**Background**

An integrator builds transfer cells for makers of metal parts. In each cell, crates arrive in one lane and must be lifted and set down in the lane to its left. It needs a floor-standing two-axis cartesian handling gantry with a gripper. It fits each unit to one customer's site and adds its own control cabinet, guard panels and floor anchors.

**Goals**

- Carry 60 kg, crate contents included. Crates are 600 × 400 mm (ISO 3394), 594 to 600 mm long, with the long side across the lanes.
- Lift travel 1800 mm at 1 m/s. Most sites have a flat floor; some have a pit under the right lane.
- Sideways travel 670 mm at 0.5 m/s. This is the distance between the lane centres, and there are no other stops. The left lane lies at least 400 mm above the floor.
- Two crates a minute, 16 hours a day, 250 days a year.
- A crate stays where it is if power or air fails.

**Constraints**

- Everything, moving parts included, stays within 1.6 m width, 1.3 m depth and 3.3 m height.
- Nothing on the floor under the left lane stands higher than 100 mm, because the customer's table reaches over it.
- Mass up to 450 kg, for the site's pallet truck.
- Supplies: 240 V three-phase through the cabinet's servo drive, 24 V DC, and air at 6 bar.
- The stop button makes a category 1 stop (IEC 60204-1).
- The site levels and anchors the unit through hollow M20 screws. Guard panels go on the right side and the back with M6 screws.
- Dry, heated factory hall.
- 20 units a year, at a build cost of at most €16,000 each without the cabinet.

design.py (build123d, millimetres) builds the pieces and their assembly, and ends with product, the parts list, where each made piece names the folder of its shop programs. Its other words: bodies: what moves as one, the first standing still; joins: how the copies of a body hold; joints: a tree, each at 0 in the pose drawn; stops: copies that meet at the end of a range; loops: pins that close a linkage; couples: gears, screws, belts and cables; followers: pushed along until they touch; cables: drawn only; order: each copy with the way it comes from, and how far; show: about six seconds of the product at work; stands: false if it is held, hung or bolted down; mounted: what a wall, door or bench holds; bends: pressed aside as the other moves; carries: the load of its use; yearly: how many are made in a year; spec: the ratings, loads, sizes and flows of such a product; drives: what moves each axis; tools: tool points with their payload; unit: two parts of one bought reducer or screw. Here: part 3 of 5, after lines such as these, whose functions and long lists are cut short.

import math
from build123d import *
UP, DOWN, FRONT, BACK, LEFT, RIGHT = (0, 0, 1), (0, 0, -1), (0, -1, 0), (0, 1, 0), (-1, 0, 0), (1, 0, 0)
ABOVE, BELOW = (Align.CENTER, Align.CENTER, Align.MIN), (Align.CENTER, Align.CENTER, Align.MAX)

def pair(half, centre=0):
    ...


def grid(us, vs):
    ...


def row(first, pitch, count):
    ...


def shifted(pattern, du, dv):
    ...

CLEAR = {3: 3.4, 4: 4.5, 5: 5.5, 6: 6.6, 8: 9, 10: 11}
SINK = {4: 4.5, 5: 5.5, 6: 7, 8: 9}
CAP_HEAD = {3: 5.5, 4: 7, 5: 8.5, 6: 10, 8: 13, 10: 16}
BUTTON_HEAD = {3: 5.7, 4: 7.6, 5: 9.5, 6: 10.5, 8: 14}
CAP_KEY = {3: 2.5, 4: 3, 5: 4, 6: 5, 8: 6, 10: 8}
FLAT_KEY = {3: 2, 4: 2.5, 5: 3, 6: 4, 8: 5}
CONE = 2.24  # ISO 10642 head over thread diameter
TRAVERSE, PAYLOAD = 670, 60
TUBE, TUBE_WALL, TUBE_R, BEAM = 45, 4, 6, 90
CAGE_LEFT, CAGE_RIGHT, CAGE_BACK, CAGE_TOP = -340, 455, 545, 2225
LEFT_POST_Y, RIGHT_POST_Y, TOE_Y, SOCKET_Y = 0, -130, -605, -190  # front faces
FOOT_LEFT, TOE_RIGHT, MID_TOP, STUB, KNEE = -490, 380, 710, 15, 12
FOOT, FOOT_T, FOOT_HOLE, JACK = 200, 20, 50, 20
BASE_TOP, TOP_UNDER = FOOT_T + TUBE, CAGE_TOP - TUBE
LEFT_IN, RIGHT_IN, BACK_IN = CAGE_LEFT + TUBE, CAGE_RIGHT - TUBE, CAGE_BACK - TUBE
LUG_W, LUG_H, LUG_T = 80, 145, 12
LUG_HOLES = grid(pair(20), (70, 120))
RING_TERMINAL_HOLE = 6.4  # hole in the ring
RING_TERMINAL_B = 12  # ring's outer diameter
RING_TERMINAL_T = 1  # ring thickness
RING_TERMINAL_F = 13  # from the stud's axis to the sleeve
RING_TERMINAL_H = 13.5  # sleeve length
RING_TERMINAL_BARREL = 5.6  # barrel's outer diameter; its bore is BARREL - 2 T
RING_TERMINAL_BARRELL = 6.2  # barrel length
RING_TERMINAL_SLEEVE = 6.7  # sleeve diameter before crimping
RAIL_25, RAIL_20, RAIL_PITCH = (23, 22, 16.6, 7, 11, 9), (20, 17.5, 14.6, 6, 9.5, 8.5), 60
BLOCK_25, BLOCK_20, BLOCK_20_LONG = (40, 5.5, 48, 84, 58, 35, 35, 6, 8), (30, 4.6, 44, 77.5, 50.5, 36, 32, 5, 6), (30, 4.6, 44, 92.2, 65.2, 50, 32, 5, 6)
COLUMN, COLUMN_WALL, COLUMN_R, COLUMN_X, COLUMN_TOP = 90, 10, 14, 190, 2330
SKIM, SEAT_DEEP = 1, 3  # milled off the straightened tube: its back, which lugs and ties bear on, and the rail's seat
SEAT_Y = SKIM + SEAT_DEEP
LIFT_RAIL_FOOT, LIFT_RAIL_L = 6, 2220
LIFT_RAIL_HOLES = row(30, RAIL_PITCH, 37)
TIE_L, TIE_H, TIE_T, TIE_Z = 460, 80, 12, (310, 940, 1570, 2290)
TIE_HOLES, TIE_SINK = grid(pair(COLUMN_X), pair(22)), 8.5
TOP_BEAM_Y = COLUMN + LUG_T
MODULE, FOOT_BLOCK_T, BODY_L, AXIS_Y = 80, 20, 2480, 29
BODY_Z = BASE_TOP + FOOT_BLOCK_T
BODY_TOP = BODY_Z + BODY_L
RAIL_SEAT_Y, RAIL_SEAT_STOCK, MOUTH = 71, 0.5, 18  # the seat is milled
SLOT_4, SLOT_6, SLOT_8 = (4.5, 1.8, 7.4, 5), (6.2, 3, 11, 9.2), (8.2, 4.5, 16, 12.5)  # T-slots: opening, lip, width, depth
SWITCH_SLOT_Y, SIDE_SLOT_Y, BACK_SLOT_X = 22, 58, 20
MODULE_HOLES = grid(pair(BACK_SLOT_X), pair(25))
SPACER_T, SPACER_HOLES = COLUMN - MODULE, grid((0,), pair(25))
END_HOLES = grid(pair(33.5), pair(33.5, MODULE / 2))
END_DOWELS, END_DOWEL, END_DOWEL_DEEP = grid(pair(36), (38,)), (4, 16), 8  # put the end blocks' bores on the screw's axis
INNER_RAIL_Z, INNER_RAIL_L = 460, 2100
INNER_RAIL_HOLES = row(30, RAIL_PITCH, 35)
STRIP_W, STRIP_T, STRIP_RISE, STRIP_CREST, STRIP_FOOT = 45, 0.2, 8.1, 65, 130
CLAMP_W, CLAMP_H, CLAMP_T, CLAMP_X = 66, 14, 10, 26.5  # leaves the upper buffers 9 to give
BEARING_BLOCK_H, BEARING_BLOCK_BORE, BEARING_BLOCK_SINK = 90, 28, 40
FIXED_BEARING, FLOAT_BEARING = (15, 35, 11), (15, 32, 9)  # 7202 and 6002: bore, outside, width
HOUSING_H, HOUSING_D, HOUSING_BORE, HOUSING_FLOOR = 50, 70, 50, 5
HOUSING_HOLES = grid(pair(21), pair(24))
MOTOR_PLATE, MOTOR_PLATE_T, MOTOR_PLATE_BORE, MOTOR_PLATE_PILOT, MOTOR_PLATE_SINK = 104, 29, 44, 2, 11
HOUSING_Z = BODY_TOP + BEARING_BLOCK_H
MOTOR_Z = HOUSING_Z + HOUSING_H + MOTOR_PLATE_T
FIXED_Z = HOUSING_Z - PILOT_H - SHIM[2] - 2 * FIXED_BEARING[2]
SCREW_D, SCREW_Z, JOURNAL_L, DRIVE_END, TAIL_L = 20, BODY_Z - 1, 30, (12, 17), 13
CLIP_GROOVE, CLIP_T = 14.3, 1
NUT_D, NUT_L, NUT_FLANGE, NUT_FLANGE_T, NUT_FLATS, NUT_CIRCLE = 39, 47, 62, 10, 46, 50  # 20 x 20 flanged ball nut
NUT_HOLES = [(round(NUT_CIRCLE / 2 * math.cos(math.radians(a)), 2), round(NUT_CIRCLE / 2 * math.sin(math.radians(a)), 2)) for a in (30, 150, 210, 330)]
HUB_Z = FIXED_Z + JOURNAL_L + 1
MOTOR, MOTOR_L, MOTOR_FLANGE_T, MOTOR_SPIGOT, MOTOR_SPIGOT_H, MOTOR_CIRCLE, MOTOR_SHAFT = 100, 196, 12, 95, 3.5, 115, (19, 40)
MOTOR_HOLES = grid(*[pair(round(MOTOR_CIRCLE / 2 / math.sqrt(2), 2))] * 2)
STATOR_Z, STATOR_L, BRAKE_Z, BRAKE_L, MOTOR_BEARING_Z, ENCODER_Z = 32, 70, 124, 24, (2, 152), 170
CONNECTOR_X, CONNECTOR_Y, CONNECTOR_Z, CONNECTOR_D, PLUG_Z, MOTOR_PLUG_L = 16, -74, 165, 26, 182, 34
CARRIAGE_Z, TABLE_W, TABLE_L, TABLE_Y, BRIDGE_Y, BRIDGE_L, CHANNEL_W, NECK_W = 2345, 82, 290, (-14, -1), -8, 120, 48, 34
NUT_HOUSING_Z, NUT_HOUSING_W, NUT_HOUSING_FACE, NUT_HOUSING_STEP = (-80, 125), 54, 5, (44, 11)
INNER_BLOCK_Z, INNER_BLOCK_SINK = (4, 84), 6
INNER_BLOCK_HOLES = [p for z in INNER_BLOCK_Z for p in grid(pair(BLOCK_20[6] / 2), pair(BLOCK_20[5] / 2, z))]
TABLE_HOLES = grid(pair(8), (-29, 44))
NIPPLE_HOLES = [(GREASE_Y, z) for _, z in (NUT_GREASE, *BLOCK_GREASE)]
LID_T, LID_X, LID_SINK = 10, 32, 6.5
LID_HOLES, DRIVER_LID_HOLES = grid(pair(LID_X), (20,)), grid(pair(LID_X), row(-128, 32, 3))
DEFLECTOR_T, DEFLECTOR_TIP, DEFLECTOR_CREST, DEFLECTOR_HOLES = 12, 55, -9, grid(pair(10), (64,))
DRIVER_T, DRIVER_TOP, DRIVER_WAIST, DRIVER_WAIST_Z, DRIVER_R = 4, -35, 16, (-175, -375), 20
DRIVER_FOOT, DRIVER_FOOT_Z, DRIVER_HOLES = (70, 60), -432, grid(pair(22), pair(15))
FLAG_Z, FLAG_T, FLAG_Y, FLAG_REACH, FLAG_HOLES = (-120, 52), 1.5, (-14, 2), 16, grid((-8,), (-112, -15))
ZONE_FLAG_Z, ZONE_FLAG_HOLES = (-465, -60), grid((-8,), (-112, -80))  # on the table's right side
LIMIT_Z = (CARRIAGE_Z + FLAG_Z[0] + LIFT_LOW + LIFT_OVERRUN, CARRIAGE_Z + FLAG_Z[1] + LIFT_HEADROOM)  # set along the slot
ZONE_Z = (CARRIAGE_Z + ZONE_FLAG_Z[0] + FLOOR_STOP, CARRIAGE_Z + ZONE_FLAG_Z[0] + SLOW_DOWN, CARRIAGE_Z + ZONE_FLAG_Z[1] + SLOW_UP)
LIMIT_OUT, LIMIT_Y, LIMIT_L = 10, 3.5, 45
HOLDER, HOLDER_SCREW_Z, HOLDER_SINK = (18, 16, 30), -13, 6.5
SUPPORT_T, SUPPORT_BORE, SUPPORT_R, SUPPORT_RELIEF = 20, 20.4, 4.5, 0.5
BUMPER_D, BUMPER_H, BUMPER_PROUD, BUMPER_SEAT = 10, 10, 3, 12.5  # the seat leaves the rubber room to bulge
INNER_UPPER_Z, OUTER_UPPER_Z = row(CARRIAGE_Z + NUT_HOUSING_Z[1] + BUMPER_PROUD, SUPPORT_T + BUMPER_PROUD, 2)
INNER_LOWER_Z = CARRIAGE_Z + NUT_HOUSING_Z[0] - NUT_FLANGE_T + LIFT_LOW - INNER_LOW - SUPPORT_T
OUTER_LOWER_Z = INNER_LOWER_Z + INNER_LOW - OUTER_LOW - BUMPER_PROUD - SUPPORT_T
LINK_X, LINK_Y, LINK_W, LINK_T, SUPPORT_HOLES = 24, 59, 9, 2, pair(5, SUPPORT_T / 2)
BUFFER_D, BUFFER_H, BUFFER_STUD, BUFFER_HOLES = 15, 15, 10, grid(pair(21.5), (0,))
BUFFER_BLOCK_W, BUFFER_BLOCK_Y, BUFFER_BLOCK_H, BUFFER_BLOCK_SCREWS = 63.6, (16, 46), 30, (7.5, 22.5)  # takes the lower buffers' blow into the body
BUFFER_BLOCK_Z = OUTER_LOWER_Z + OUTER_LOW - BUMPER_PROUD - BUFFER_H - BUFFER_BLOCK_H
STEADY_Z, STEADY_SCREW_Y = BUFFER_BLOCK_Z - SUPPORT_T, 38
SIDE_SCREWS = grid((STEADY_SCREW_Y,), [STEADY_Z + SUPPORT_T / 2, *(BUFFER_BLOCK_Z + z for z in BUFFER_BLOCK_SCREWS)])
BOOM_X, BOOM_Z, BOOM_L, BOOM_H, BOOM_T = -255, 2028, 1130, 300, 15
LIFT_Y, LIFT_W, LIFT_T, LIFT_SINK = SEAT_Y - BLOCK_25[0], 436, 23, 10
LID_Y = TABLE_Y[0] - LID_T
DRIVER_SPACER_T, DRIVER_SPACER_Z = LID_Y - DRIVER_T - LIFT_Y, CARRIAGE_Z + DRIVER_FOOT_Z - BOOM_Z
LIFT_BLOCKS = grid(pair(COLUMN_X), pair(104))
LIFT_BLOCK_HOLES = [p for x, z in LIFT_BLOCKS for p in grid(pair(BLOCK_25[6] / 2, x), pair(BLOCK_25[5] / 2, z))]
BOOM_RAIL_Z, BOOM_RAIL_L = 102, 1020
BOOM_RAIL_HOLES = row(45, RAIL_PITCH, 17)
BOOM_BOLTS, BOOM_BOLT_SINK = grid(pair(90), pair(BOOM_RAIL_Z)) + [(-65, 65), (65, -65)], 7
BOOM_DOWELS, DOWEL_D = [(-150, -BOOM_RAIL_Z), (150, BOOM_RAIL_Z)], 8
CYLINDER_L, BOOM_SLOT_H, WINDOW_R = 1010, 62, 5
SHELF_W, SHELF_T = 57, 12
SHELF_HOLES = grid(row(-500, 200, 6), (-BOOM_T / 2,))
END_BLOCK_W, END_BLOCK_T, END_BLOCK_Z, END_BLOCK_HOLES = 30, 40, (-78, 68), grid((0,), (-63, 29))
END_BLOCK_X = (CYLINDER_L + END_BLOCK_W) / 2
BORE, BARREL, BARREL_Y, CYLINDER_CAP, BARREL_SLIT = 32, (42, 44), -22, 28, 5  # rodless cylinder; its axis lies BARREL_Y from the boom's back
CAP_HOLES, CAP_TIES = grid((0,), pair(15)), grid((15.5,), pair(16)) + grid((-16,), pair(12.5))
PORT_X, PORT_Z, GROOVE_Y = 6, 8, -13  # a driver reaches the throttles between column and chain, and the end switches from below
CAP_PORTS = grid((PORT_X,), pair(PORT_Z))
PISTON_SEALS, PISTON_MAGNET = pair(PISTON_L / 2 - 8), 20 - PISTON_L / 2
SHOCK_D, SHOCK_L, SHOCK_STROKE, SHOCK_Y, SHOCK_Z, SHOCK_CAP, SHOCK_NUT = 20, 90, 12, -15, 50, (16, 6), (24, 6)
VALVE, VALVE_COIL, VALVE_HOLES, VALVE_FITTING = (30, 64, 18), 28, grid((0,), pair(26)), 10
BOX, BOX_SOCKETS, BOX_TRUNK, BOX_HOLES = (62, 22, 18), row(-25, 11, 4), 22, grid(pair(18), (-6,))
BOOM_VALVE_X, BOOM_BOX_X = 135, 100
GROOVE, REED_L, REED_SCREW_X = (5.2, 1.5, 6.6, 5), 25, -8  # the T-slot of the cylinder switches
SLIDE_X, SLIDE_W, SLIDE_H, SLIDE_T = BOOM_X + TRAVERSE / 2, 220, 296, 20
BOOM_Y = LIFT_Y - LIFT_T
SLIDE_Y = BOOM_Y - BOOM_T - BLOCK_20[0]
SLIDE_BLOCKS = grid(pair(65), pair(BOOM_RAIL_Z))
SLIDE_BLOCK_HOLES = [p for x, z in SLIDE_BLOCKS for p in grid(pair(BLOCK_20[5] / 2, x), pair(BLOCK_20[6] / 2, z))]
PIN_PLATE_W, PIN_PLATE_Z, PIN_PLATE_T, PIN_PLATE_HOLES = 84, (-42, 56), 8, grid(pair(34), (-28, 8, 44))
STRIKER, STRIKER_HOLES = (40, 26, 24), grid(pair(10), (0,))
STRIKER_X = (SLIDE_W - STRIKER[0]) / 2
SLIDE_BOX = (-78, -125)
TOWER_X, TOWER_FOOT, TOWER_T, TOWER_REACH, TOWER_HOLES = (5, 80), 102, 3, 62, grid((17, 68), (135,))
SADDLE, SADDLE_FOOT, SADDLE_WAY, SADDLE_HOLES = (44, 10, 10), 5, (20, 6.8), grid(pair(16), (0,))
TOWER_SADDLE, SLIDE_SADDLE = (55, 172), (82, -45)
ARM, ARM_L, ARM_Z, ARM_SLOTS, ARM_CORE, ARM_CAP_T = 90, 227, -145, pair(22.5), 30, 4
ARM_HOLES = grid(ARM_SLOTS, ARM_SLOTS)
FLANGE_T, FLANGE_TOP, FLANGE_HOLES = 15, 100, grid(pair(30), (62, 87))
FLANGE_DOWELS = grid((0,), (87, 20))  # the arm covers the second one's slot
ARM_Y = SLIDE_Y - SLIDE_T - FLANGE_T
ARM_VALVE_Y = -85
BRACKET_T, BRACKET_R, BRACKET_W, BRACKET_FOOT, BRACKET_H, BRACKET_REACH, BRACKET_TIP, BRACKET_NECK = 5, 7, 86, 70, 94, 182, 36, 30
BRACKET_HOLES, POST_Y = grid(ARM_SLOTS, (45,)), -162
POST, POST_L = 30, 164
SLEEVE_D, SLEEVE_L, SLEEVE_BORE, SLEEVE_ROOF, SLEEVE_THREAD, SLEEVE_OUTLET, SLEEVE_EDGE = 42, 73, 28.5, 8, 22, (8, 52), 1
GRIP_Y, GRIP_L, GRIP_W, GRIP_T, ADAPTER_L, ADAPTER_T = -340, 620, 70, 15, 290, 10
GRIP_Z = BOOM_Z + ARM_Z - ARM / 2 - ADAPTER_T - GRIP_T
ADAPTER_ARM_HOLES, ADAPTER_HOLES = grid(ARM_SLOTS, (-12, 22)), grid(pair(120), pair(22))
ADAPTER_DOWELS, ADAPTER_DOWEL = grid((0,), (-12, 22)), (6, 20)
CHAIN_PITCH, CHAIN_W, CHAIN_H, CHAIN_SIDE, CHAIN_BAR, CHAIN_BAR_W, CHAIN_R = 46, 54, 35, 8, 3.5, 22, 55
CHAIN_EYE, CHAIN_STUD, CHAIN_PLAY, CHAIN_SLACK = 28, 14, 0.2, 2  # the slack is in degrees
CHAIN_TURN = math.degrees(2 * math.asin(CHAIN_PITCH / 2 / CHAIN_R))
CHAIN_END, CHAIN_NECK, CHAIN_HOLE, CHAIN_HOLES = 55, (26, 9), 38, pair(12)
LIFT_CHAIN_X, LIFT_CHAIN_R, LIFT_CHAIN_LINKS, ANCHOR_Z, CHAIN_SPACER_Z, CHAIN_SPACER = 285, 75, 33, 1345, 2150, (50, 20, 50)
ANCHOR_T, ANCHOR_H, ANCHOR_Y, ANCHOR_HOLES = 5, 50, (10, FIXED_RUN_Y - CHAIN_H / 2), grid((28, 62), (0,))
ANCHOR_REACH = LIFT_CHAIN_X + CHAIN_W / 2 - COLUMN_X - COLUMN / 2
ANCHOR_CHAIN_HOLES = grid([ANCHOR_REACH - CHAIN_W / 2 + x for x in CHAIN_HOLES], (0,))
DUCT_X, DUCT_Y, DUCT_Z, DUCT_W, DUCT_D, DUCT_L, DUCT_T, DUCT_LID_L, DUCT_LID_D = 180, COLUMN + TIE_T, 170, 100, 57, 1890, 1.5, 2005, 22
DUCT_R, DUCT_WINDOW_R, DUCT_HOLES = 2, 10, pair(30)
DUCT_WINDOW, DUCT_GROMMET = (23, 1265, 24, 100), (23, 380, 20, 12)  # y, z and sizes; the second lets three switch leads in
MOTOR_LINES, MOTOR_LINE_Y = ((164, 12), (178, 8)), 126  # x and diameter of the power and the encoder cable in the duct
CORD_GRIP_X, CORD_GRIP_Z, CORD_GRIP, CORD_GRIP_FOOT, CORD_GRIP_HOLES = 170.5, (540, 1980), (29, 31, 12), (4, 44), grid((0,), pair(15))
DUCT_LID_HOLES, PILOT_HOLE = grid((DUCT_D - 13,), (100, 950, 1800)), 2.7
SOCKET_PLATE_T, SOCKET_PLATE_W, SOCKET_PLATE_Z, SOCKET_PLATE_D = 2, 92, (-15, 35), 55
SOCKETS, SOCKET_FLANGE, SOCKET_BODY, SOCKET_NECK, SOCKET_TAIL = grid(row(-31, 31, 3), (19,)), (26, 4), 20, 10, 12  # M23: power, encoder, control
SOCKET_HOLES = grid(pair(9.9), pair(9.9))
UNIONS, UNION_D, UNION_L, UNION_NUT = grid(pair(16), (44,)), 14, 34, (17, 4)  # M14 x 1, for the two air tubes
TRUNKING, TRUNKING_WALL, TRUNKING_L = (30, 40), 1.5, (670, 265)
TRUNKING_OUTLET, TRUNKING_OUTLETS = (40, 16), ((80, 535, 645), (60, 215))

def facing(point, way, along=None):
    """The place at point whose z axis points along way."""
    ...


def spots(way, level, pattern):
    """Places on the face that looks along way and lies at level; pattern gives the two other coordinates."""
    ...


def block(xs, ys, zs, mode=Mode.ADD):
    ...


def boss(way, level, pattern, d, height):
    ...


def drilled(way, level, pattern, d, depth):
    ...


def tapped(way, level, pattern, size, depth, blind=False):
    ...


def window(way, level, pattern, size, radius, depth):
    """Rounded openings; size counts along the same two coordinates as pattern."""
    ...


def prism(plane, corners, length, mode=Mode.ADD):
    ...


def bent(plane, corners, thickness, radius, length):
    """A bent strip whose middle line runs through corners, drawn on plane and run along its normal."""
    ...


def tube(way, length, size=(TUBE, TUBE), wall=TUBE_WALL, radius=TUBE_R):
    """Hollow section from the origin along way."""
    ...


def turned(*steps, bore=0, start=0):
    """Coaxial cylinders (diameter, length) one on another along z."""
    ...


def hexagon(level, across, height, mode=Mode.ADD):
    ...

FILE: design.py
# ======== Energy chains, duct and connector ========
def chain_sides(outline, pins, outer):
    """Both side plates. At each pin an outer link keeps their outer half, with an eye; an inner link their inner half, with a stud."""
    inside, outside, lap, pins = CHAIN_W / 2 - CHAIN_SIDE, CHAIN_W / 2, (CHAIN_SIDE + CHAIN_PLAY) / 2, grid(pins, (0,))
    prism(Plane.XZ.offset(-outside), outline, CHAIN_SIDE)
    boss(BACK, inside, pins, CHAIN_EYE, CHAIN_SIDE)
    if outer:
        drilled(FRONT, inside, pins, CHAIN_EYE + 2 * CHAIN_PLAY, lap)
        drilled(FRONT, inside, pins, CHAIN_STUD + CHAIN_PLAY, CHAIN_SIDE)
    else:
        drilled(BACK, outside, pins, CHAIN_EYE + 2 * CHAIN_PLAY, lap)
        boss(BACK, inside, pins, CHAIN_STUD, CHAIN_SIDE - 1)
    mirror(about=Plane.XZ)


def make_chain_link(outer):
    """Along x from its first pin. The plates' ends are its stops: it bends toward +z only."""
    half = CHAIN_H / 2
    back, bend = (half * math.tan(math.radians(turn + CHAIN_SLACK) / 2) for turn in (0, CHAIN_TURN))
    with BuildPart() as link:
        chain_sides([(0, 0), (back, -half), (CHAIN_PITCH - back, -half), (CHAIN_PITCH, 0), (CHAIN_PITCH - bend, half), (bend, half)], (0, CHAIN_PITCH), outer)
        for z in (-half, half - CHAIN_BAR):
            block(pair(CHAIN_BAR_W / 2, CHAIN_PITCH / 2), pair(CHAIN_W / 2 - CHAIN_SIDE), (z, z + CHAIN_BAR))
    return link.part


def make_chain_end():
    """Pivoting end link: its pin lies at the origin, its floor below."""
    half, (neck, wide) = CHAIN_H / 2, CHAIN_NECK
    with BuildPart() as end:
        chain_sides([(0, 0), (-neck, -wide), (-neck, -half), (-CHAIN_END, -half), (-CHAIN_END, half), (-neck, half), (-neck, wide)], (0,), False)
        block((-CHAIN_END, -neck), pair(CHAIN_W / 2 - CHAIN_SIDE), (-half, CHAIN_BAR - half))
        drilled(DOWN, -half, grid((-CHAIN_HOLE,), CHAIN_HOLES), CLEAR[5], CHAIN_BAR)
    return end.part


def make_chain_spacer():
    wide, thick, high = CHAIN_SPACER
    with BuildPart() as spacer:
        block(pair(wide / 2), (0, thick), pair(high / 2))
        drilled(BACK, thick, grid(CHAIN_HOLES, (0,)), CLEAR[5], thick)
    return spacer.part


def make_chain_anchor():
    """Lies on the column's side, x = 0."""
    web, face = ANCHOR_T / 2, ANCHOR_Y[1] - ANCHOR_T / 2
    with BuildPart() as anchor:
        bent(Plane.XY.offset(-ANCHOR_H / 2), [(web, ANCHOR_Y[0]), (web, face), (ANCHOR_REACH, face)], ANCHOR_T, ANCHOR_T, ANCHOR_H)
        drilled(RIGHT, ANCHOR_T, ANCHOR_HOLES, CLEAR[6], ANCHOR_T)
        tapped(BACK, ANCHOR_Y[1], ANCHOR_CHAIN_HOLES, 5, ANCHOR_T)
    return anchor.part


def make_duct():
    x, y = (DUCT_W - DUCT_T) / 2, DUCT_T / 2
    with BuildPart() as duct:
        bent(Plane.XY, [(-x, DUCT_D), (-x, y), (x, y), (x, DUCT_D)], DUCT_T, DUCT_R, DUCT_L)
        drilled(BACK, DUCT_T, grid(DUCT_HOLES, [z - DUCT_Z for z in TIE_Z[:3]]), CLEAR[5], DUCT_T)
        window(RIGHT, DUCT_W / 2, [DUCT_WINDOW[:2]], DUCT_WINDOW[2:], DUCT_WINDOW_R, DUCT_T)
        drilled(LEFT, -DUCT_W / 2, [DUCT_GROMMET[:2]], DUCT_GROMMET[2], DUCT_T)
        drilled(RIGHT, DUCT_W / 2, DUCT_LID_HOLES, PILOT_HOLE, DUCT_W)
        drilled(BACK, DUCT_T, [p for z in CORD_GRIP_Z for p in shifted(CORD_GRIP_HOLES, CORD_GRIP_X - DUCT_X, z - DUCT_Z)], PILOT_HOLE, DUCT_T)
    return duct.part


def make_grommet():
    """The wall's middle lies on z = 0."""
    with BuildPart() as grommet:
        turned((DUCT_GROMMET[2] + 3, 2), (DUCT_GROMMET[2], DUCT_T), (DUCT_GROMMET[2] + 3, 2), bore=DUCT_GROMMET[3], start=-2 - DUCT_T / 2)
    return grommet.part


def make_edge_trim():
    """Lines the duct's window; the wall's middle lies on z = 0."""
    wide, long = DUCT_WINDOW[2:]
    with BuildPart() as trim:
        for start, height, lip in ((-2 - DUCT_T / 2, 2, 1.5), (-DUCT_T / 2, DUCT_T, 0), (DUCT_T / 2, 2, 1.5)):
            with BuildSketch(Plane.XY.offset(start)):
                RectangleRounded(wide + 2 * lip, long + 2 * lip, DUCT_WINDOW_R + lip)
                RectangleRounded(wide - 4, long - 4, DUCT_WINDOW_R - 2, mode=Mode.SUBTRACT)
            extrude(amount=height)
    return trim.part


def make_cord_grip():
    """Stands on the duct's floor, y = 0; the two motor cables snap into it."""
    (wide, high, long), (foot, foot_long) = CORD_GRIP, CORD_GRIP_FOOT
    y = MOTOR_LINE_Y - DUCT_Y - DUCT_T
    with BuildPart() as grip:
        block(pair(wide / 2), (0, foot), pair(foot_long / 2))
        block(pair(wide / 2), (0, high), pair(long / 2))
        for x, d in MOTOR_LINES:
            drilled(UP, long / 2, [(x - CORD_GRIP_X, y)], d - 0.2, long)
            block(pair(0.4 * d, x - CORD_GRIP_X), (y, high), pair(long / 2), Mode.SUBTRACT)
        drilled(BACK, foot, CORD_GRIP_HOLES, CLEAR[4], foot)
    return grip.part


def make_ring_terminal_terminal():
    with BuildPart() as terminal:
        with BuildSketch():
            Circle(RING_TERMINAL_B / 2)
            with Locations((RING_TERMINAL_F / 2 - 0.1, 0)):
                Rectangle(RING_TERMINAL_F - 0.2, 0.85 * RING_TERMINAL_BARREL)  # the neck, which runs into the barrel
            Circle(RING_TERMINAL_HOLE / 2, mode=Mode.SUBTRACT)
        extrude(amount=RING_TERMINAL_T)
        with BuildSketch(Plane.YZ.offset(RING_TERMINAL_F - 0.8)):
            with Locations((0, RING_TERMINAL_BARREL / 2)):
                Circle(RING_TERMINAL_BARREL / 2)
                Circle(RING_TERMINAL_BARREL / 2 - RING_TERMINAL_T, mode=Mode.SUBTRACT)
        extrude(amount=RING_TERMINAL_BARRELL)
    return terminal.part


def make_ring_terminal_sleeve():
    with BuildPart() as sleeve:
        with BuildSketch(Plane.YZ.offset(RING_TERMINAL_F)):
            with Locations((0, RING_TERMINAL_BARREL / 2)):
                Circle(RING_TERMINAL_SLEEVE / 2)
                Circle(RING_TERMINAL_BARREL / 2 + 0.03, mode=Mode.SUBTRACT)
        extrude(amount=RING_TERMINAL_H)
        fillet(sleeve.edges().filter_by(GeomType.CIRCLE).group_by(Axis.X)[-1].sort_by(SortBy.RADIUS)[-1], 0.2)
    return sleeve.part


def make_duct_lid():
    x, y = (DUCT_W + DUCT_T) / 2, DUCT_D + DUCT_R + DUCT_T / 2
    with BuildPart() as lid:
        bent(Plane.XY, [(-x, y - DUCT_LID_D), (-x, y), (x, y), (x, y - DUCT_LID_D)], DUCT_T, DUCT_R, DUCT_LID_L)
        drilled(RIGHT, DUCT_W, DUCT_LID_HOLES, CLEAR[4], 2 * DUCT_W)
    return lid.part


def make_socket_plate():
    """Lies on the duct's floor, y = 0, and shares its two lowest screws."""
    web, shelf = SOCKET_PLATE_T / 2, SOCKET_PLATE_Z[1] - SOCKET_PLATE_T / 2
    with BuildPart() as plate:
        bent(Plane.YZ.offset(-SOCKET_PLATE_W / 2), [(web, SOCKET_PLATE_Z[0]), (web, shelf), (SOCKET_PLATE_D, shelf)], SOCKET_PLATE_T, SOCKET_PLATE_T, SOCKET_PLATE_W)
        drilled(BACK, SOCKET_PLATE_T, grid(DUCT_HOLES, (0,)), CLEAR[5], SOCKET_PLATE_T)
        drilled(UP, SOCKET_PLATE_Z[1], SOCKETS, SOCKET_BODY + 0.5, SOCKET_PLATE_T)
        drilled(UP, SOCKET_PLATE_Z[1], [p for socket in SOCKETS for p in shifted(SOCKET_HOLES, *socket)], CLEAR[3], SOCKET_PLATE_T)
        drilled(UP, SOCKET_PLATE_Z[1], UNIONS, UNION_D + 0.5, SOCKET_PLATE_T)
    return plate.part


def make_base_socket():
    """M23 flange socket; it hangs from z = 0 and takes the same plug as the motor's."""
    side, thick = SOCKET_FLANGE
    with BuildPart() as socket:
        block(pair(side / 2), pair(side / 2), (-thick, 0))
        fillet(socket.edges().filter_by(Axis.Z), 3)
        turned((23, 8), (SOCKET_BODY, SOCKET_NECK + SOCKET_TAIL), start=-SOCKET_NECK - 8)
        tapped(UP, 0, SOCKET_HOLES, 3, thick)
    return socket.part


def make_air_union():
    """Its hexagon stands on z = 0."""
    half = UNION_L / 2
    with BuildPart() as union:
        turned((UNION_D - 2, 4), (UNION_D, UNION_L - 8), (UNION_D - 2, 4), start=-half)
        hexagon(0, *UNION_NUT)
        drilled(UP, half, [(0, 0)], 4, UNION_L)
        for way in (UP, DOWN):
            drilled(way, way[2] * half, [(0, 0)], 6.1, 11)
    return union.part


def make_trunking(length, outlets):
    with BuildPart() as trunking:
        tube(RIGHT, length, TRUNKING, TRUNKING_WALL, 2)
        window(DOWN, -TRUNKING[1] / 2, grid(outlets, (0,)), TRUNKING_OUTLET, 3, TRUNKING_WALL)
    return trunking.part


# ======== Standard fasteners ========
def shank(size, length):
    boss(DOWN, 0, [(0, 0)], size, length - 0.12 * size)
    with Locations((0, 0, -length)):
        Cone(0.38 * size, size / 2, 0.12 * size, align=ABOVE)


def make_cap_screw(size, length):
    with BuildPart() as screw:
        turned((CAP_HEAD[size], size))
        chamfer(screw.faces().sort_by(Axis.Z)[-1].edges(), 0.1 * size)
        hexagon(0.45 * size, CAP_KEY[size], size, Mode.SUBTRACT)
        shank(size, length)
    return screw.part


def make_button_screw(size, length, head=None, high=None):
    head, high = head or BUTTON_HEAD[size], high or 0.55 * size
    with BuildPart() as screw:
        with BuildSketch(Plane.XZ):
            with BuildLine():
                Polyline((0.22 * head, high), (0, high), (0, 0), (head / 2, 0), (head / 2, 0.15 * high))
                RadiusArc((0.22 * head, high), (head / 2, 0.15 * high), 0.55 * head)
            make_face()
        revolve(axis=Axis.Z)
        hexagon(0.4 * high, FLAT_KEY[int(size)], high, Mode.SUBTRACT)
        shank(size, length)
    return screw.part


def make_flat_screw(size, length):
    with BuildPart() as screw:
        shank(size, length)
        Cone(size / 2, CONE * size / 2, (CONE - 1) * size / 2, align=BELOW)
        hexagon(-0.45 * size, FLAT_KEY[size], size, Mode.SUBTRACT)
    return screw.part


def make_set_screw(size, length):
    with BuildPart() as screw:
        shank(size, length)
        hexagon(-0.6 * size, size / 2, size, Mode.SUBTRACT)
    return screw.part


def make_nut(size, across, height):
    with BuildPart() as nut:
        hexagon(0, across, height)
        drilled(UP, height, [(0, 0)], size, height)
    return nut.part


def make_washer(bore, outside, thickness):
    with BuildPart() as washer:
        turned((outside, thickness), bore=bore)
    return washer.part


def make_dowel(d, length):
    with BuildPart() as pin:
        turned((d, length))
        chamfer(pin.edges().filter_by(GeomType.CIRCLE), 0.1 * d)
    return pin.part


def make_slot_nut(nut, slot, size):
    """Its shoulders lie on z = 0 and the slot runs along x; a sprung ball on the slot's floor keeps it where it is put."""
    rib, high, wide, thick, long = nut
    ball = 0.4 * thick
    with BuildPart() as bar:
        block(pair(long / 2), pair(wide / 2), (-thick, 0))
        block(pair(long / 2), pair(rib / 2), (0, high))
        with Locations((long / 2 - ball - 0.3, 0, slot[1] - slot[3] + ball)):
            Sphere(ball)
        drilled(UP, high, [(0, 0)], size, high + thick)
    return bar.part


# ======== Where each copy stands ========
# Screws on the moving links, the rocker's pivot and the part sensor are set with medium thread locker.
PLACES, FASTENERS = {}, {}
BODIES = {name: [] for name in ("frame", "screw", "inner supports", "outer supports", "lift", "left plunger", "right plunger", "slide", "left jaw", "right jaw", "rocker", "left link", "right link")}
STANDARDS = {"Cap screw": "ISO4762", "Button screw": "ISO7380", "Flat screw": "ISO10642", "Set screw": "ISO4026"}
HERE, CENTRE = [Location()], [(0, 0)]


def fit(name, body, places):
    """Adds copies of a piece to a body, or an equal share of them to each of several, and gives their names."""
    bodies = [body] * len(places) if isinstance(body, str) else [b for b in body for _ in range(len(places) // len(body))]
    names = []
    for place, owner in zip(places, bodies):
        PLACES.setdefault(name, []).append(place)
        names.append(f"{name}-{len(PLACES[name])}")
        BODIES.setdefault(owner, []).append(names[-1])
    return names


def screws(kind, size, length, body, places):
    FASTENERS[name := f"{kind} screw M{size}x{length}"] = (f"{kind} screw", size, length)
    return fit(name, body, places)


def at(name):
    return PLACES[name]


def on(places, way, level, pattern, along=None):
    """A pattern on a face of each of these copies."""
    return [place * facing(spot.position, way, along) for place in places for spot in spots(way, level, pattern)]


def moved(places, *shift):
    return [place * Pos(*shift) for place in places]


def box_plugs(box, body, ports):
    return fit("Sensor plug", body, on(box, BACK, BOX[1] / 2, grid(BOX_SOCKETS[:ports], (BOX[2] / 2,)))) + fit("Trunk plug", body, on(box, BACK, BOX[1] / 2, [(BOX_TRUNK, BOX[2] / 2)]))


def chain_pins(count, radius, reach):
    """The pins of a chain, as x and z: out along x from the origin, round the bend, and back to the moving end at x = reach."""
    bend, turn = (count * CHAIN_PITCH - math.pi * radius + reach) / 2, 2 * math.asin(CHAIN_PITCH / 2 / radius)
    for _ in range(12):
        straight, rest = divmod(bend, CHAIN_PITCH)
        start = math.atan2(radius, rest) + math.asin((CHAIN_PITCH ** 2 - rest ** 2 - 2 * radius ** 2) / (2 * radius * math.hypot(rest, radius)))
        pins = grid(row(0, CHAIN_PITCH, int(straight) + 1), (0,))
        pins += [(bend + radius * math.sin(a), radius * (1 - math.cos(a))) for a in row(start, turn, math.ceil((math.pi - start) / turn))]
        pins += grid(row(pins[-1][0] - math.sqrt(CHAIN_PITCH ** 2 - (2 * radius - pins[-1][1]) ** 2), -CHAIN_PITCH, count + 1 - len(pins)), (2 * radius,))
        bend += (reach - pins[-1][0]) / 2
    return pins


class Chain:
    """An energy chain that rolls link by link with an axis. The first links of a lying chain never leave their shelf, and are still."""

    def __init__(self, axis, ends, root, count, radius, reach, still=0, end_turn=0):
        self.axis, self.ends, self.root, self.count, self.radius, self.reach, self.still = axis, ends, root, count, radius, reach, still
        self.bodies = [ends[0]] * self.still + [f"{axis} chain {k + 1}" for k in range(self.still, count)]
        self.places = [root * Pos(x, 0, z) * Rot(0, -heading, 0) for (x, z), heading in zip(chain_pins(count, radius, reach), self.headings(0))]
        self.tip = root * Pos(reach, 0, 2 * radius)
        self.copies = fit("Chain end link", ends, [place * Rot(end_turn, 0, 0) for place in (root, self.tip)])
        for k, (body, place) in enumerate(zip(self.bodies, self.places)):
            self.copies += fit(("Outer chain link", "Inner chain link")[k % 2], body, [place])

    def headings(self, travel):
        pins = chain_pins(self.count, self.radius, self.reach - travel)
        return [math.degrees(math.atan2(abs(b[1] - a[1]), b[0] - a[0])) for a, b in zip(pins, pins[1:])]

    def angles(self, travel):
        headings = self.headings(travel)
        return [b - a for a, b in zip([0, *headings], headings)]


# ---- Welded frame
LEFT_X, RIGHT_X, BACK_Y = CAGE_LEFT + TUBE / 2, CAGE_RIGHT - TUBE / 2, CAGE_BACK - TUBE / 2
BASE_Z, MID_Z, TOP_Z = FOOT_T + TUBE / 2, MID_TOP - TUBE / 2, CAGE_TOP - TUBE / 2
POST_MIDDLE, SOCKET_MIDDLE, TOE_MIDDLE = LEFT_POST_Y + TUBE / 2, SOCKET_Y + TUBE / 2, TOE_Y + TUBE / 2
COLUMNS = pair(COLUMN_X)

toe_foot, rear_foot, right_foot = fit("Foot plate", "frame", [Pos(FOOT_LEFT, TOE_Y), Pos(FOOT_LEFT + FOOT, CAGE_BACK - FOOT) * Rot(0, 0, 90), Pos(CAGE_RIGHT - FOOT, 0)])
left_front, = fit("Left front post", "frame", [Pos(LEFT_X, POST_MIDDLE, BASE_TOP)])
left_rear, = fit("Left rear post", "frame", [Pos(LEFT_X, BACK_Y, BASE_TOP)])
right_front, = fit("Right front post", "frame", [Pos(RIGHT_X, RIGHT_POST_Y + TUBE / 2, FOOT_T)])
right_rear, = fit("Right rear post", "frame", [Pos(RIGHT_X, BACK_Y, FOOT_T)])
rear_base, = fit("Rear base rail", "frame", [Pos(FOOT_LEFT, BACK_Y, BASE_Z)])
rear_mid, rear_top = fit("Rear rail", "frame", [Pos(LEFT_IN, BACK_Y, z) for z in (MID_Z, TOP_Z)])
right_base, right_mid = fit("Right rail", "frame", [Pos(RIGHT_X, RIGHT_POST_Y + TUBE, BASE_Z), Pos(RIGHT_X, BACK_IN, MID_Z) * Rot(180, 0, 0)])
right_top, = fit("Right top rail", "frame", [Pos(RIGHT_X, RIGHT_POST_Y, TOP_Z)])
left_mid, = fit("Left mid rail", "frame", [Pos(LEFT_X, LEFT_POST_Y + TUBE, MID_Z)])
left_top, = fit("Left top rail", "frame", [Pos(LEFT_X, LEFT_POST_Y, TOP_Z)])
outrigger, = fit("Outrigger", "frame", [Pos(LEFT_X, TOE_Y + TUBE, BASE_Z)])
cross_foot, = fit("Cross foot", "frame", [Pos(LEFT_IN, TOE_MIDDLE, BASE_Z)])
toe_stub, = fit("Toe stub", "frame", [Pos(FOOT_LEFT, TOE_MIDDLE, BASE_Z)])
toe_socket, = fit("Toe socket", "frame", [Pos(LEFT_X, TOE_MIDDLE, FOOT_T)])
knee_stub, = fit("Knee stub", "frame", [Pos(LEFT_X, SOCKET_MIDDLE, BASE_TOP)])
side_socket, = fit("Socket", "frame", [facing((CAGE_LEFT, SOCKET_MIDDLE, BASE_Z), LEFT, UP)])
mid_stubs = fit("Mid stub", "frame", [Pos(CAGE_LEFT, y, MID_Z) for y in (POST_MIDDLE, BACK_Y)])
base_beam, top_beam = fit("Beam", "frame", [Pos(LEFT_IN, BEAM / 2, BASE_Z), Pos(LEFT_IN, TOP_BEAM_Y + BEAM / 2, TOP_Z)])
lugs = fit("Column lug", "frame", [Pos(x, COLUMN, z) * Rot(0, turn, 0) for z, turn in ((FOOT_T, 0), (CAGE_TOP, 180)) for x in COLUMNS])

TUBE_ENDS = {
    left_rear: ((LEFT_X, BACK_Y, CAGE_TOP), UP), right_rear: ((RIGHT_X, BACK_Y, CAGE_TOP), UP),
    left_top: ((LEFT_X, LEFT_POST_Y, TOP_Z), FRONT), right_top: ((RIGHT_X, RIGHT_POST_Y, TOP_Z), FRONT),
    rear_base: ((FOOT_LEFT, BACK_Y, BASE_Z), LEFT), toe_stub: ((FOOT_LEFT, TOE_MIDDLE, BASE_Z), LEFT), cross_foot: ((TOE_RIGHT, TOE_MIDDLE, BASE_Z), RIGHT),
    toe_socket: ((LEFT_X, TOE_MIDDLE, BASE_TOP + KNEE), UP), knee_stub: ((LEFT_X, SOCKET_MIDDLE, BASE_TOP + KNEE), UP), side_socket: ((CAGE_LEFT - TUBE, SOCKET_MIDDLE, BASE_Z), LEFT),
    mid_stubs[0]: ((CAGE_LEFT - STUB, POST_MIDDLE, MID_Z), LEFT), mid_stubs[1]: ((CAGE_LEFT - STUB, BACK_Y, MID_Z), LEFT),
}
tube_plugs = fit("Tube plug", "frame", [facing(*end) for end in TUBE_ENDS.values()])
WELDS = {  # each member, in the order of tacking, and what it is welded to
    toe_foot: [], rear_foot: [], right_foot: [], toe_socket: [toe_foot], toe_stub: [toe_socket, toe_foot], cross_foot: [toe_socket], outrigger: [toe_socket, toe_foot, rear_foot],
    knee_stub: [outrigger], side_socket: [outrigger], rear_base: [outrigger, rear_foot], right_base: [right_foot],
    base_beam: [outrigger, right_base, right_foot], lugs[0]: [base_beam], lugs[1]: [base_beam], left_front: [outrigger], left_rear: [rear_base],
    right_front: [right_base], right_rear: [right_base, rear_base], left_mid: [left_front, left_rear], rear_mid: [left_rear, right_rear], right_mid: [right_front, right_rear],
    mid_stubs[0]: [left_front], mid_stubs[1]: [left_rear], left_top: [left_front, left_rear], right_top: [right_front, right_rear], rear_top: [left_rear, right_rear],
    top_beam: [left_top, right_top], lugs[2]: [top_beam], lugs[3]: [top_beam],
}

# ---- Columns, ties and lift rails
columns = [fit(name, "frame", [Pos(x, COLUMN / 2 + SKIM, BASE_TOP)])[0] for name, x in zip(("Left column", "Right column"), COLUMNS)]
lug_screws = screws("Cap", 10, 25, "frame", on(at("Column lug"), BACK, LUG_T, LUG_HOLES))
ties = fit("Tie", "frame", [Pos(0, COLUMN, z) for z in TIE_Z])
tie_screws = screws("Cap", 8, 16, "frame", on(at("Tie"), BACK, TIE_T - TIE_SINK, TIE_HOLES))
lift_rails = fit("Lift rail", "frame", on(HERE, FRONT, SEAT_Y, grid(COLUMNS, (BASE_TOP + LIFT_RAIL_FOOT,)), UP))
lift_rail_screws = screws("Cap", 6, 25, "frame", on(at("Lift rail"), UP, RAIL_25[1] - RAIL_25[5], grid(LIFT_RAIL_HOLES, (0,))))
lift_blocks = fit("Lift block", "lift", [p for x, z in LIFT_BLOCKS for p in on(HERE, FRONT, SEAT_Y, [(x, BOOM_Z + z)], UP if z > 0 else DOWN)])

# ---- Ball screw module
AXIS, CARRIAGE = [Pos(0, AXIS_Y)], [Pos(0, 0, CARRIAGE_Z)]
NUT_Z, FLOAT_Z = CARRIAGE_Z + NUT_HOUSING_Z[0], SCREW_Z - FLOAT_BEARING[2]
module_body = fit("Module body", "frame", [Pos(0, 0, BODY_Z)])
spacers = fit("Module spacer", "frame", [Pos(0, MODULE, z) for z in TIE_Z])
spacer_screws = screws("Flat", 5, 20, "frame", on(at("Module spacer"), FRONT, 0, SPACER_HOLES))
module_nuts = fit("Slot nut 6 M6", "frame", on(at("Module spacer"), BACK, -SLOT_6[1], MODULE_HOLES, UP))
module_screws = screws("Cap", 6, 30, "frame", on(at("Tie"), BACK, TIE_T, MODULE_HOLES))
inner_rail = fit("Inner rail", "frame", [facing((0, RAIL_SEAT_Y, INNER_RAIL_Z), FRONT, UP)])
inner_rail_screws = screws("Cap", 5, 16, "frame", on(at("Inner rail"), UP, RAIL_20[1] - RAIL_20[5], grid(INNER_RAIL_HOLES, (0,))))
foot_block = fit("Foot block", "frame", moved(AXIS, 0, 0, BASE_TOP))
foot_dowels = fit("Dowel 4x16", "frame", on(HERE, DOWN, BODY_Z + END_DOWEL_DEEP, END_DOWELS))
foot_screws = screws("Cap", 5, 25, "frame", on(HERE, DOWN, BASE_TOP + SINK[5], END_HOLES))
bearing_block = fit("Bearing block", "frame", moved(AXIS, 0, 0, BODY_TOP))
head_dowels = fit("Dowel 4x16", "frame", on(HERE, UP, BODY_TOP - END_DOWEL_DEEP, END_DOWELS))
bearing_block_screws = screws("Cap", 5, 60, "frame", on(HERE, UP, HOUSING_Z - BEARING_BLOCK_SINK, END_HOLES))
coupling_housing = fit("Coupling housing", "frame", moved(AXIS, 0, 0, HOUSING_Z))
motor_plate = fit("Motor plate", "frame", moved(AXIS, 0, 0, HOUSING_Z + HOUSING_H))
housing_screws = screws("Cap", 6, 80, "frame", on(AXIS, UP, MOTOR_Z - MOTOR_PLATE_SINK, HOUSING_HOLES))
ball_screw = fit("Ball screw", "screw", moved(AXIS, 0, 0, SCREW_Z))
FIXED_PLACES = [AXIS[0] * Pos(0, 0, z) for z in row(FIXED_Z, FIXED_BEARING[2], 2)]
fixed_inner, fixed_outer = fit("Fixed bearing inner ring", "screw", FIXED_PLACES), fit("Fixed bearing outer ring", "frame", FIXED_PLACES)
float_inner, float_outer = fit("Floating bearing inner ring", "screw", moved(AXIS, 0, 0, FLOAT_Z)), fit("Floating bearing outer ring", "frame", moved(AXIS, 0, 0, FLOAT_Z))
circlip = fit("Circlip", "screw", moved(AXIS, 0, 0, FLOAT_Z - CLIP_T - 0.05))
lock_nut = fit("Lock nut", "screw", moved(AXIS, 0, 0, FIXED_Z + 2 * FIXED_BEARING[2]))
shim = fit("Shim", "frame", at("Lock nut"))
screw_hub, spider, motor_hub = (fit(name, "screw", moved(AXIS, 0, 0, HUB_Z)) for name in ("Screw hub", "Spider", "Motor hub"))

ball_nut = fit("Ball nut", "lift", moved(AXIS, 0, 0, NUT_Z))
ball_nut_screws = screws("Cap", 5, 20, "lift", on(at("Ball nut"), DOWN, -NUT_FLANGE_T, NUT_HOLES))
nut_housing = fit("Nut housing", "lift", CARRIAGE)
inner_blocks = fit("Inner block", "lift", on(CARRIAGE, FRONT, RAIL_SEAT_Y, grid((0,), INNER_BLOCK_Z), UP))
inner_block_screws = screws("Cap", 5, 35, "lift", on(CARRIAGE, FRONT, NUT_HOUSING_FACE + INNER_BLOCK_SINK, INNER_BLOCK_HOLES))
table = fit("Carriage table", "lift", CARRIAGE)
table_screws = screws("Cap", 6, 16, "lift", on(CARRIAGE, FRONT, BRIDGE_Y + SINK[6], TABLE_HOLES))
nipples = fit("Grease nipple", "lift", on(CARRIAGE, RIGHT, TABLE_W / 2, NIPPLE_HOLES))
lid = fit("Carriage lid", "lift", CARRIAGE)
lid_screws = screws("Cap", 6, 16, "lift", on(CARRIAGE, FRONT, LID_Y + LID_SINK, LID_HOLES))
deflectors = fit("Deflector", "lift", [CARRIAGE[0] * Rot(0, turn, 0) for turn in (0, 180)])
deflector_screws = screws("Flat", 4, 12, "lift", on(at("Deflector"), BACK, DEFLECTOR_CREST, DEFLECTOR_HOLES))
driver = fit("Lift driver", "lift", moved(CARRIAGE, 0, LID_Y, 0))
driver_screws = screws("Cap", 6, 25, "lift", on(at("Lift driver"), FRONT, -DRIVER_T, DRIVER_LID_HOLES))
flag, zone_flag = (fit(name, "lift", moved(CARRIAGE, x, 0, 0)) for name, x in zip(("Switch flag", "Zone flag"), pair(TABLE_W / 2)))
flag_screws = screws("Button", 3, 8, "lift", on(at("Switch flag"), LEFT, -FLAG_T, FLAG_HOLES) + on(at("Zone flag"), RIGHT, FLAG_T, ZONE_FLAG_HOLES))
strip = fit("Cover strip", "frame", CARRIAGE)
strip_clamps = fit("Strip clamp", "frame", [Pos(0, -STRIP_T, z) for z in (BODY_Z + CLAMP_H / 2, BODY_TOP - CLAMP_H / 2)])
clamp_screws = screws("Cap", 4, 12, "frame", on(at("Strip clamp"), FRONT, SINK[4] - CLAMP_T, grid(pair(CLAMP_X), (0,))))

inner_lower, inner_upper = fit("Screw support", "inner supports", [Pos(0, 0, z) for z in (INNER_LOWER_Z, INNER_UPPER_Z)])
outer_lower, outer_upper = fit("Outer screw support", "outer supports", [Pos(0, 0, z + SUPPORT_T) * Rot(0, 180, 0) for z in (OUTER_LOWER_Z, OUTER_UPPER_Z)])
inner_link = fit("Inner support link", "inner supports", [Pos(LINK_X, LINK_Y, INNER_LOWER_Z)])
outer_link = fit("Outer support link", "outer supports", [Pos(-LINK_X - LINK_T, LINK_Y, OUTER_LOWER_Z)])
link_screws = screws("Button", 3, 8, ("inner supports", "outer supports"), on(at("Screw support") + at("Outer screw support"), RIGHT, LINK_X + LINK_T, grid((LINK_Y,), SUPPORT_HOLES)))
inner_lower_bumpers, inner_upper_bumpers, outer_lower_bumpers, outer_upper_bumpers = (
    fit("Bumper", f"{side} supports", on(AXIS, DOWN, z + BUMPER_H - BUMPER_PROUD, BUFFER_HOLES))
    for side, z in (("inner", INNER_LOWER_Z), ("inner", INNER_UPPER_Z), ("outer", OUTER_LOWER_Z), ("outer", OUTER_UPPER_Z)))
steady = fit("Steady", "frame", [Pos(0, 0, STEADY_Z)])
buffer_block = fit("Buffer block", "frame", [Pos(0, 0, BUFFER_BLOCK_Z)])
side_screws = screws("Flat", 6, 20, "frame", [p for way in (LEFT, RIGHT) for p in on(HERE, way, way[0] * MODULE / 2, SIDE_SCREWS)])
lower_buffers = fit("Buffer", "frame", on(AXIS, UP, BUFFER_BLOCK_Z + BUFFER_BLOCK_H, BUFFER_HOLES))
upper_buffers = fit("Buffer", "frame", on(AXIS, DOWN, BODY_TOP, BUFFER_HOLES))

holders = fit("Switch holder", "frame", [Pos(-MODULE / 2, SWITCH_SLOT_Y, z) for z in LIMIT_Z] + [Pos(MODULE / 2, SWITCH_SLOT_Y, z) * Rot(0, 180, 0) for z in ZONE_Z])
holder_nuts = fit("Slot nut 4 M4", "frame", on(at("Switch holder"), LEFT, SLOT_4[1], [(0, HOLDER_SCREW_Z)], UP))
holder_screws = screws("Cap", 4, 16, "frame", on(at("Switch holder"), LEFT, HOLDER_SINK - HOLDER[0], [(0, HOLDER_SCREW_Z)]))
limit_switches = fit("Limit switch", "frame", on(at("Switch holder"), BACK, LIMIT_Y - SWITCH_SLOT_Y, [(-LIMIT_OUT, 0)]))
limit_nuts = fit("Switch nut", "frame", on(at("Switch holder"), FRONT, -HOLDER[1] / 2, [(-LIMIT_OUT, 0)]))

# ---- Servo motor
SERVO = moved(AXIS, 0, 0, MOTOR_Z)
motor = [copy for name in ("Motor housing", "Motor stator", "Motor brake", "Motor encoder", "Encoder board") for copy in fit(name, "frame", SERVO)]
motor += fit("Motor bearing", "frame", on(SERVO, UP, MOTOR_BEARING_Z[0], [(0, 0)]) + on(SERVO, UP, MOTOR_BEARING_Z[1], [(0, 0)]))
motor += fit("Motor connector", "frame", [SERVO[0] * Pos(x, CONNECTOR_Y) for x in pair(CONNECTOR_X)]) + fit("Motor rotor", "screw", SERVO)
motor_screws = screws("Cap", 8, 25, "frame", on(SERVO, UP, MOTOR_FLANGE_T, MOTOR_HOLES))
motor_plugs = fit("Motor plug", "frame", moved(at("Motor connector"), 0, 0, PLUG_Z))

# ---- Lift plate and boom
LIFT, BOOM, BOOM_FACE = [Pos(0, LIFT_Y, BOOM_Z)], [Pos(BOOM_X, BOOM_Y, BOOM_Z)], BOOM_Y - BOOM_T
BARREL_AXIS = moved(BOOM, 0, BARREL_Y, 0)
lift_plate = fit("Lift plate", "lift", LIFT)
lift_plate_screws = screws("Cap", 6, 20, "lift", on(LIFT, FRONT, LIFT_SINK - LIFT_T, LIFT_BLOCK_HOLES))
driver_spacer = fit("Driver spacer", "lift", moved(LIFT, 0, 0, DRIVER_SPACER_Z))
driver_foot_screws = screws("Cap", 8, 25, "lift", on(at("Driver spacer"), BACK, DRIVER_SPACER_T + DRIVER_T, DRIVER_HOLES))
boom_valve = fit("Traverse valve", "lift", on(LIFT, BACK, 0, [(BOOM_VALVE_X, 0)], RIGHT))
boom_valve_screws = screws("Cap", 4, 30, "lift", on(at("Traverse valve"), UP, VALVE[2], VALVE_HOLES))
BOOM_BOX, SLIDE = on(LIFT, BACK, 0, [(BOOM_BOX_X, 0)], DOWN), [Pos(SLIDE_X, SLIDE_Y, BOOM_Z)]
boom_box = fit("Sensor box", "lift", BOOM_BOX)
boom_box_screws = screws("Cap", 4, 30, "lift", on(BOOM_BOX, UP, BOX[2], BOX_HOLES))
boom_box_plugs = box_plugs(BOOM_BOX, "lift", 3)
boom_plate = fit("Boom plate", "lift", BOOM)
boom_bolts = screws("Cap", 10, 30, "lift", on(LIFT, BACK, -BOOM_BOLT_SINK, BOOM_BOLTS))
boom_dowels = fit("Dowel 8x30", "lift", on(LIFT, BACK, 2 - LIFT_T - BOOM_T, BOOM_DOWELS))
boom_rails = fit("Boom rail", "lift", on(BOOM, FRONT, -BOOM_T, grid((-BOOM_RAIL_L / 2,), pair(BOOM_RAIL_Z)), RIGHT))
boom_rail_screws = screws("Cap", 5, 20, "lift", on(at("Boom rail"), UP, RAIL_20[1] - RAIL_20[5], grid(BOOM_RAIL_HOLES, (0,))))
shelf = fit("Chain shelf", "lift", moved(BOOM, 0, 0, BOOM_H / 2))
shelf_screws = screws("Flat", 5, 25, "lift", on(at("Chain shelf"), UP, SHELF_T, SHELF_HOLES))
end_blocks = fit("End block", "lift", [BOOM[0] * Pos(x, -BOOM_T) for x in pair(END_BLOCK_X)])
end_block_screws = screws("Cap", 8, 45, "lift", on(at("End block"), FRONT, SINK[8] - END_BLOCK_T, END_BLOCK_HOLES))
cap_screws = screws("Cap", 5, 40, "lift", [p for way in (LEFT, RIGHT) for p in on(BARREL_AXIS, way, way[0] * (CYLINDER_L / 2 + END_BLOCK_W), CAP_HOLES)])
PISTON = moved(BARREL_AXIS, TRAVERSE / 2, 0, 0)
rodless = fit("Rodless barrel", "lift", BARREL_AXIS) + fit("Rodless piston", "slide", PISTON)
rodless += [fit(name, "lift", moved(BARREL_AXIS, x, 0, 0))[0] for name, x in zip(("Rodless left cap", "Rodless right cap"), pair((CYLINDER_L - CYLINDER_CAP) / 2))]
rodless += fit("Piston seal", "slide", [PISTON[0] * facing((x, 0, 0), RIGHT) for x in PISTON_SEALS]) + fit("Piston magnet", "slide", [PISTON[0] * facing((PISTON_MAGNET, 0, 0), RIGHT)])
rodless_screws = screws("Cap", 4, 35, "lift", [p for way in (LEFT, RIGHT) for p in on(BARREL_AXIS, way, way[0] * (CYLINDER_L / 2 - SINK[4]), CAP_TIES)])
boom_throttles = fit("Throttle", "lift", on(at("Rodless right cap"), BACK, BARREL[0] / 2, CAP_PORTS, LEFT))
BOOM_SWITCHES = [BARREL_AXIS[0] * Pos(x + PISTON_MAGNET, GROOVE_Y, -BARREL[1] / 2) * Rot(-90, 0, 0) for x in pair(TRAVERSE / 2)]
boom_switches = fit("Cylinder switch", "lift", BOOM_SWITCHES)
boom_switch_screws = screws("Set", 3, 5, "lift", on(BOOM_SWITCHES, BACK, 0, [(REED_SCREW_X, 0)]))
SHOCKS = [BOOM[0] * facing((-way[0] * (TRAVERSE + SLIDE_W) / 2, SHOCK_Y - BOOM_T, SHOCK_Z), way, UP) for way in (RIGHT, LEFT)]
shocks = fit("Shock absorber", "lift", SHOCKS)
plungers = fit("Shock plunger", ("left plunger", "right plunger"), [SHOCKS[0] * Pos(0, 0, SHOCK_STROKE), SHOCKS[1]])
shock_nuts = fit("Absorber nut", "lift", moved(SHOCKS, 0, 0, (TRAVERSE + SLIDE_W - CYLINDER_L) / 2))

# ---- Slide, arm and part sensor
SLIDE_FACE, ARM_ROOT = moved(SLIDE, 0, -SLIDE_T, 0), [Pos(SLIDE_X, ARM_Y, BOOM_Z + ARM_Z)]
slide_blocks = fit("Guide block", "slide", [p for x, z in SLIDE_BLOCKS for p in on(SLIDE, FRONT, BLOCK_20[0], [(x, z)], RIGHT if x > 0 else LEFT)])
slide_plate = fit("Slide plate", "slide", SLIDE)
slide_screws = screws("Cap", 5, 20, "slide", on(SLIDE_FACE, FRONT, SINK[5], SLIDE_BLOCK_HOLES))
strikers = fit("Striker", "slide", [SLIDE[0] * Pos(x, 0, SHOCK_Z) for x in pair(STRIKER_X)])
striker_screws = screws("Cap", 6, 25, "slide", on(at("Striker"), FRONT, SINK[6] - SLIDE_T, STRIKER_HOLES))
pin_plate = fit("Pin plate", "slide", SLIDE_FACE)
driver_pin = fit("Dowel 10x24", "slide", on(SLIDE_FACE, BACK, -PIN_PLATE_T, [(0, 0)]))
pin_plate_screws = screws("Flat", 5, 25, "slide", on(SLIDE_FACE, FRONT, -PIN_PLATE_T, PIN_PLATE_HOLES))
tower = fit("Chain tower", "slide", SLIDE_FACE)
tower_screws = screws("Cap", 5, 12, "slide", on(SLIDE_FACE, FRONT, -TOWER_T, TOWER_HOLES))
saddles = fit("Cable saddle", "slide", [SLIDE_FACE[0] * Pos(x, y, z) for y, (x, z) in ((-TOWER_T, TOWER_SADDLE), (0, SLIDE_SADDLE))])
saddle_screws = [copy for place, length in zip(at("Cable saddle"), (16, 12)) for copy in screws("Cap", 4, length, "slide", on([place], FRONT, -SADDLE_FOOT, SADDLE_HOLES))]
saddle_nuts = fit("Locking nut M4", "slide", on(at("Cable saddle")[:1], BACK, TOWER_T, SADDLE_HOLES))
FRONT_BOX = on(SLIDE_FACE, FRONT, 0, [SLIDE_BOX], RIGHT)
slide_box = fit("Sensor box", "slide", FRONT_BOX)
slide_box_screws = screws("Cap", 4, 30, "slide", on(FRONT_BOX, UP, BOX[2], BOX_HOLES))
slide_box_plugs = box_plugs(FRONT_BOX, "slide", 4)
arm_flange, arm = fit("Arm flange", "slide", ARM_ROOT), fit("Arm", "slide", ARM_ROOT)
flange_dowels = fit("Dowel 8x30", "slide", on(SLIDE_FACE, FRONT, SLIDE_T - 2, shifted(FLANGE_DOWELS, 0, ARM_Z)))
flange_screws = screws("Cap", 8, 25, "slide", on(ARM_ROOT, FRONT, SINK[8], FLANGE_HOLES))
arm_screws = screws("Cap", 8, 25, "slide", on(ARM_ROOT, BACK, FLANGE_T - SINK[8], ARM_HOLES))
arm_cap = fit("Arm cap", "slide", moved(ARM_ROOT, 0, -ARM_L, 0))
arm_valve = fit("Gripper valve", "slide", on(ARM_ROOT, DOWN, -ARM / 2, [(ARM_SLOTS[0], ARM_VALVE_Y)], RIGHT))
arm_valve_screws = screws("Cap", 4, 30, "slide", on(at("Gripper valve"), UP, VALVE[2], VALVE_HOLES))
arm_nuts = fit("Slot nut 8 M4", "slide", on(at("Gripper valve"), UP, -SLOT_8[1], VALVE_HOLES, BACK))
bracket = fit("Sensor bracket", "slide", moved(ARM_ROOT, 0, -ARM_L, ARM / 2))
bracket_screws = screws("Button", 8, 16, "slide", on(at("Sensor bracket"), UP, BRACKET_T, BRACKET_HOLES))
arm_nuts += fit("Slot nut 8 M8", "slide", on(at("Sensor bracket"), UP, -SLOT_8[1], BRACKET_HOLES, BACK))
post = fit("Sensor post", "slide", moved(at("Sensor bracket"), 0, POST_Y, BRACKET_H - BRACKET_T - POST_L))
post_screw = screws("Button", 8, 16, "slide", moved(at("Sensor post"), 0, 0, POST_L + BRACKET_T))
sleeve = fit("Sensor sleeve", "slide", moved(at("Sensor post"), 0, 0, -SLEEVE_L))
sleeve_screw = screws("Cap", 8, 20, "slide", on(at("Sensor post"), DOWN, -SLEEVE_ROOF, [(0, 0)]))
part_sensor = fit("Part sensor", "slide", at("Sensor sleeve"))

# ---- Gripper
GRIP, JAWS, LINKS = [Pos(SLIDE_X, GRIP_Y, GRIP_Z)], ("left jaw", "right jaw"), ("left link", "right link")
SIDES = [GRIP[0] * Rot(0, 0, turn) for turn in (180, 0)]
adapter = fit("Gripper adapter", "slide", moved(GRIP, 0, 0, GRIP_T))
adapter_dowels = fit("Dowel 6x20", "slide", on(at("Gripper adapter"), DOWN, ADAPTER_DOWEL[1] + 1, ADAPTER_DOWELS))
adapter_screws = screws("Flat", 8, 20, "slide", on(at("Gripper adapter"), DOWN, 0, ADAPTER_ARM_HOLES))
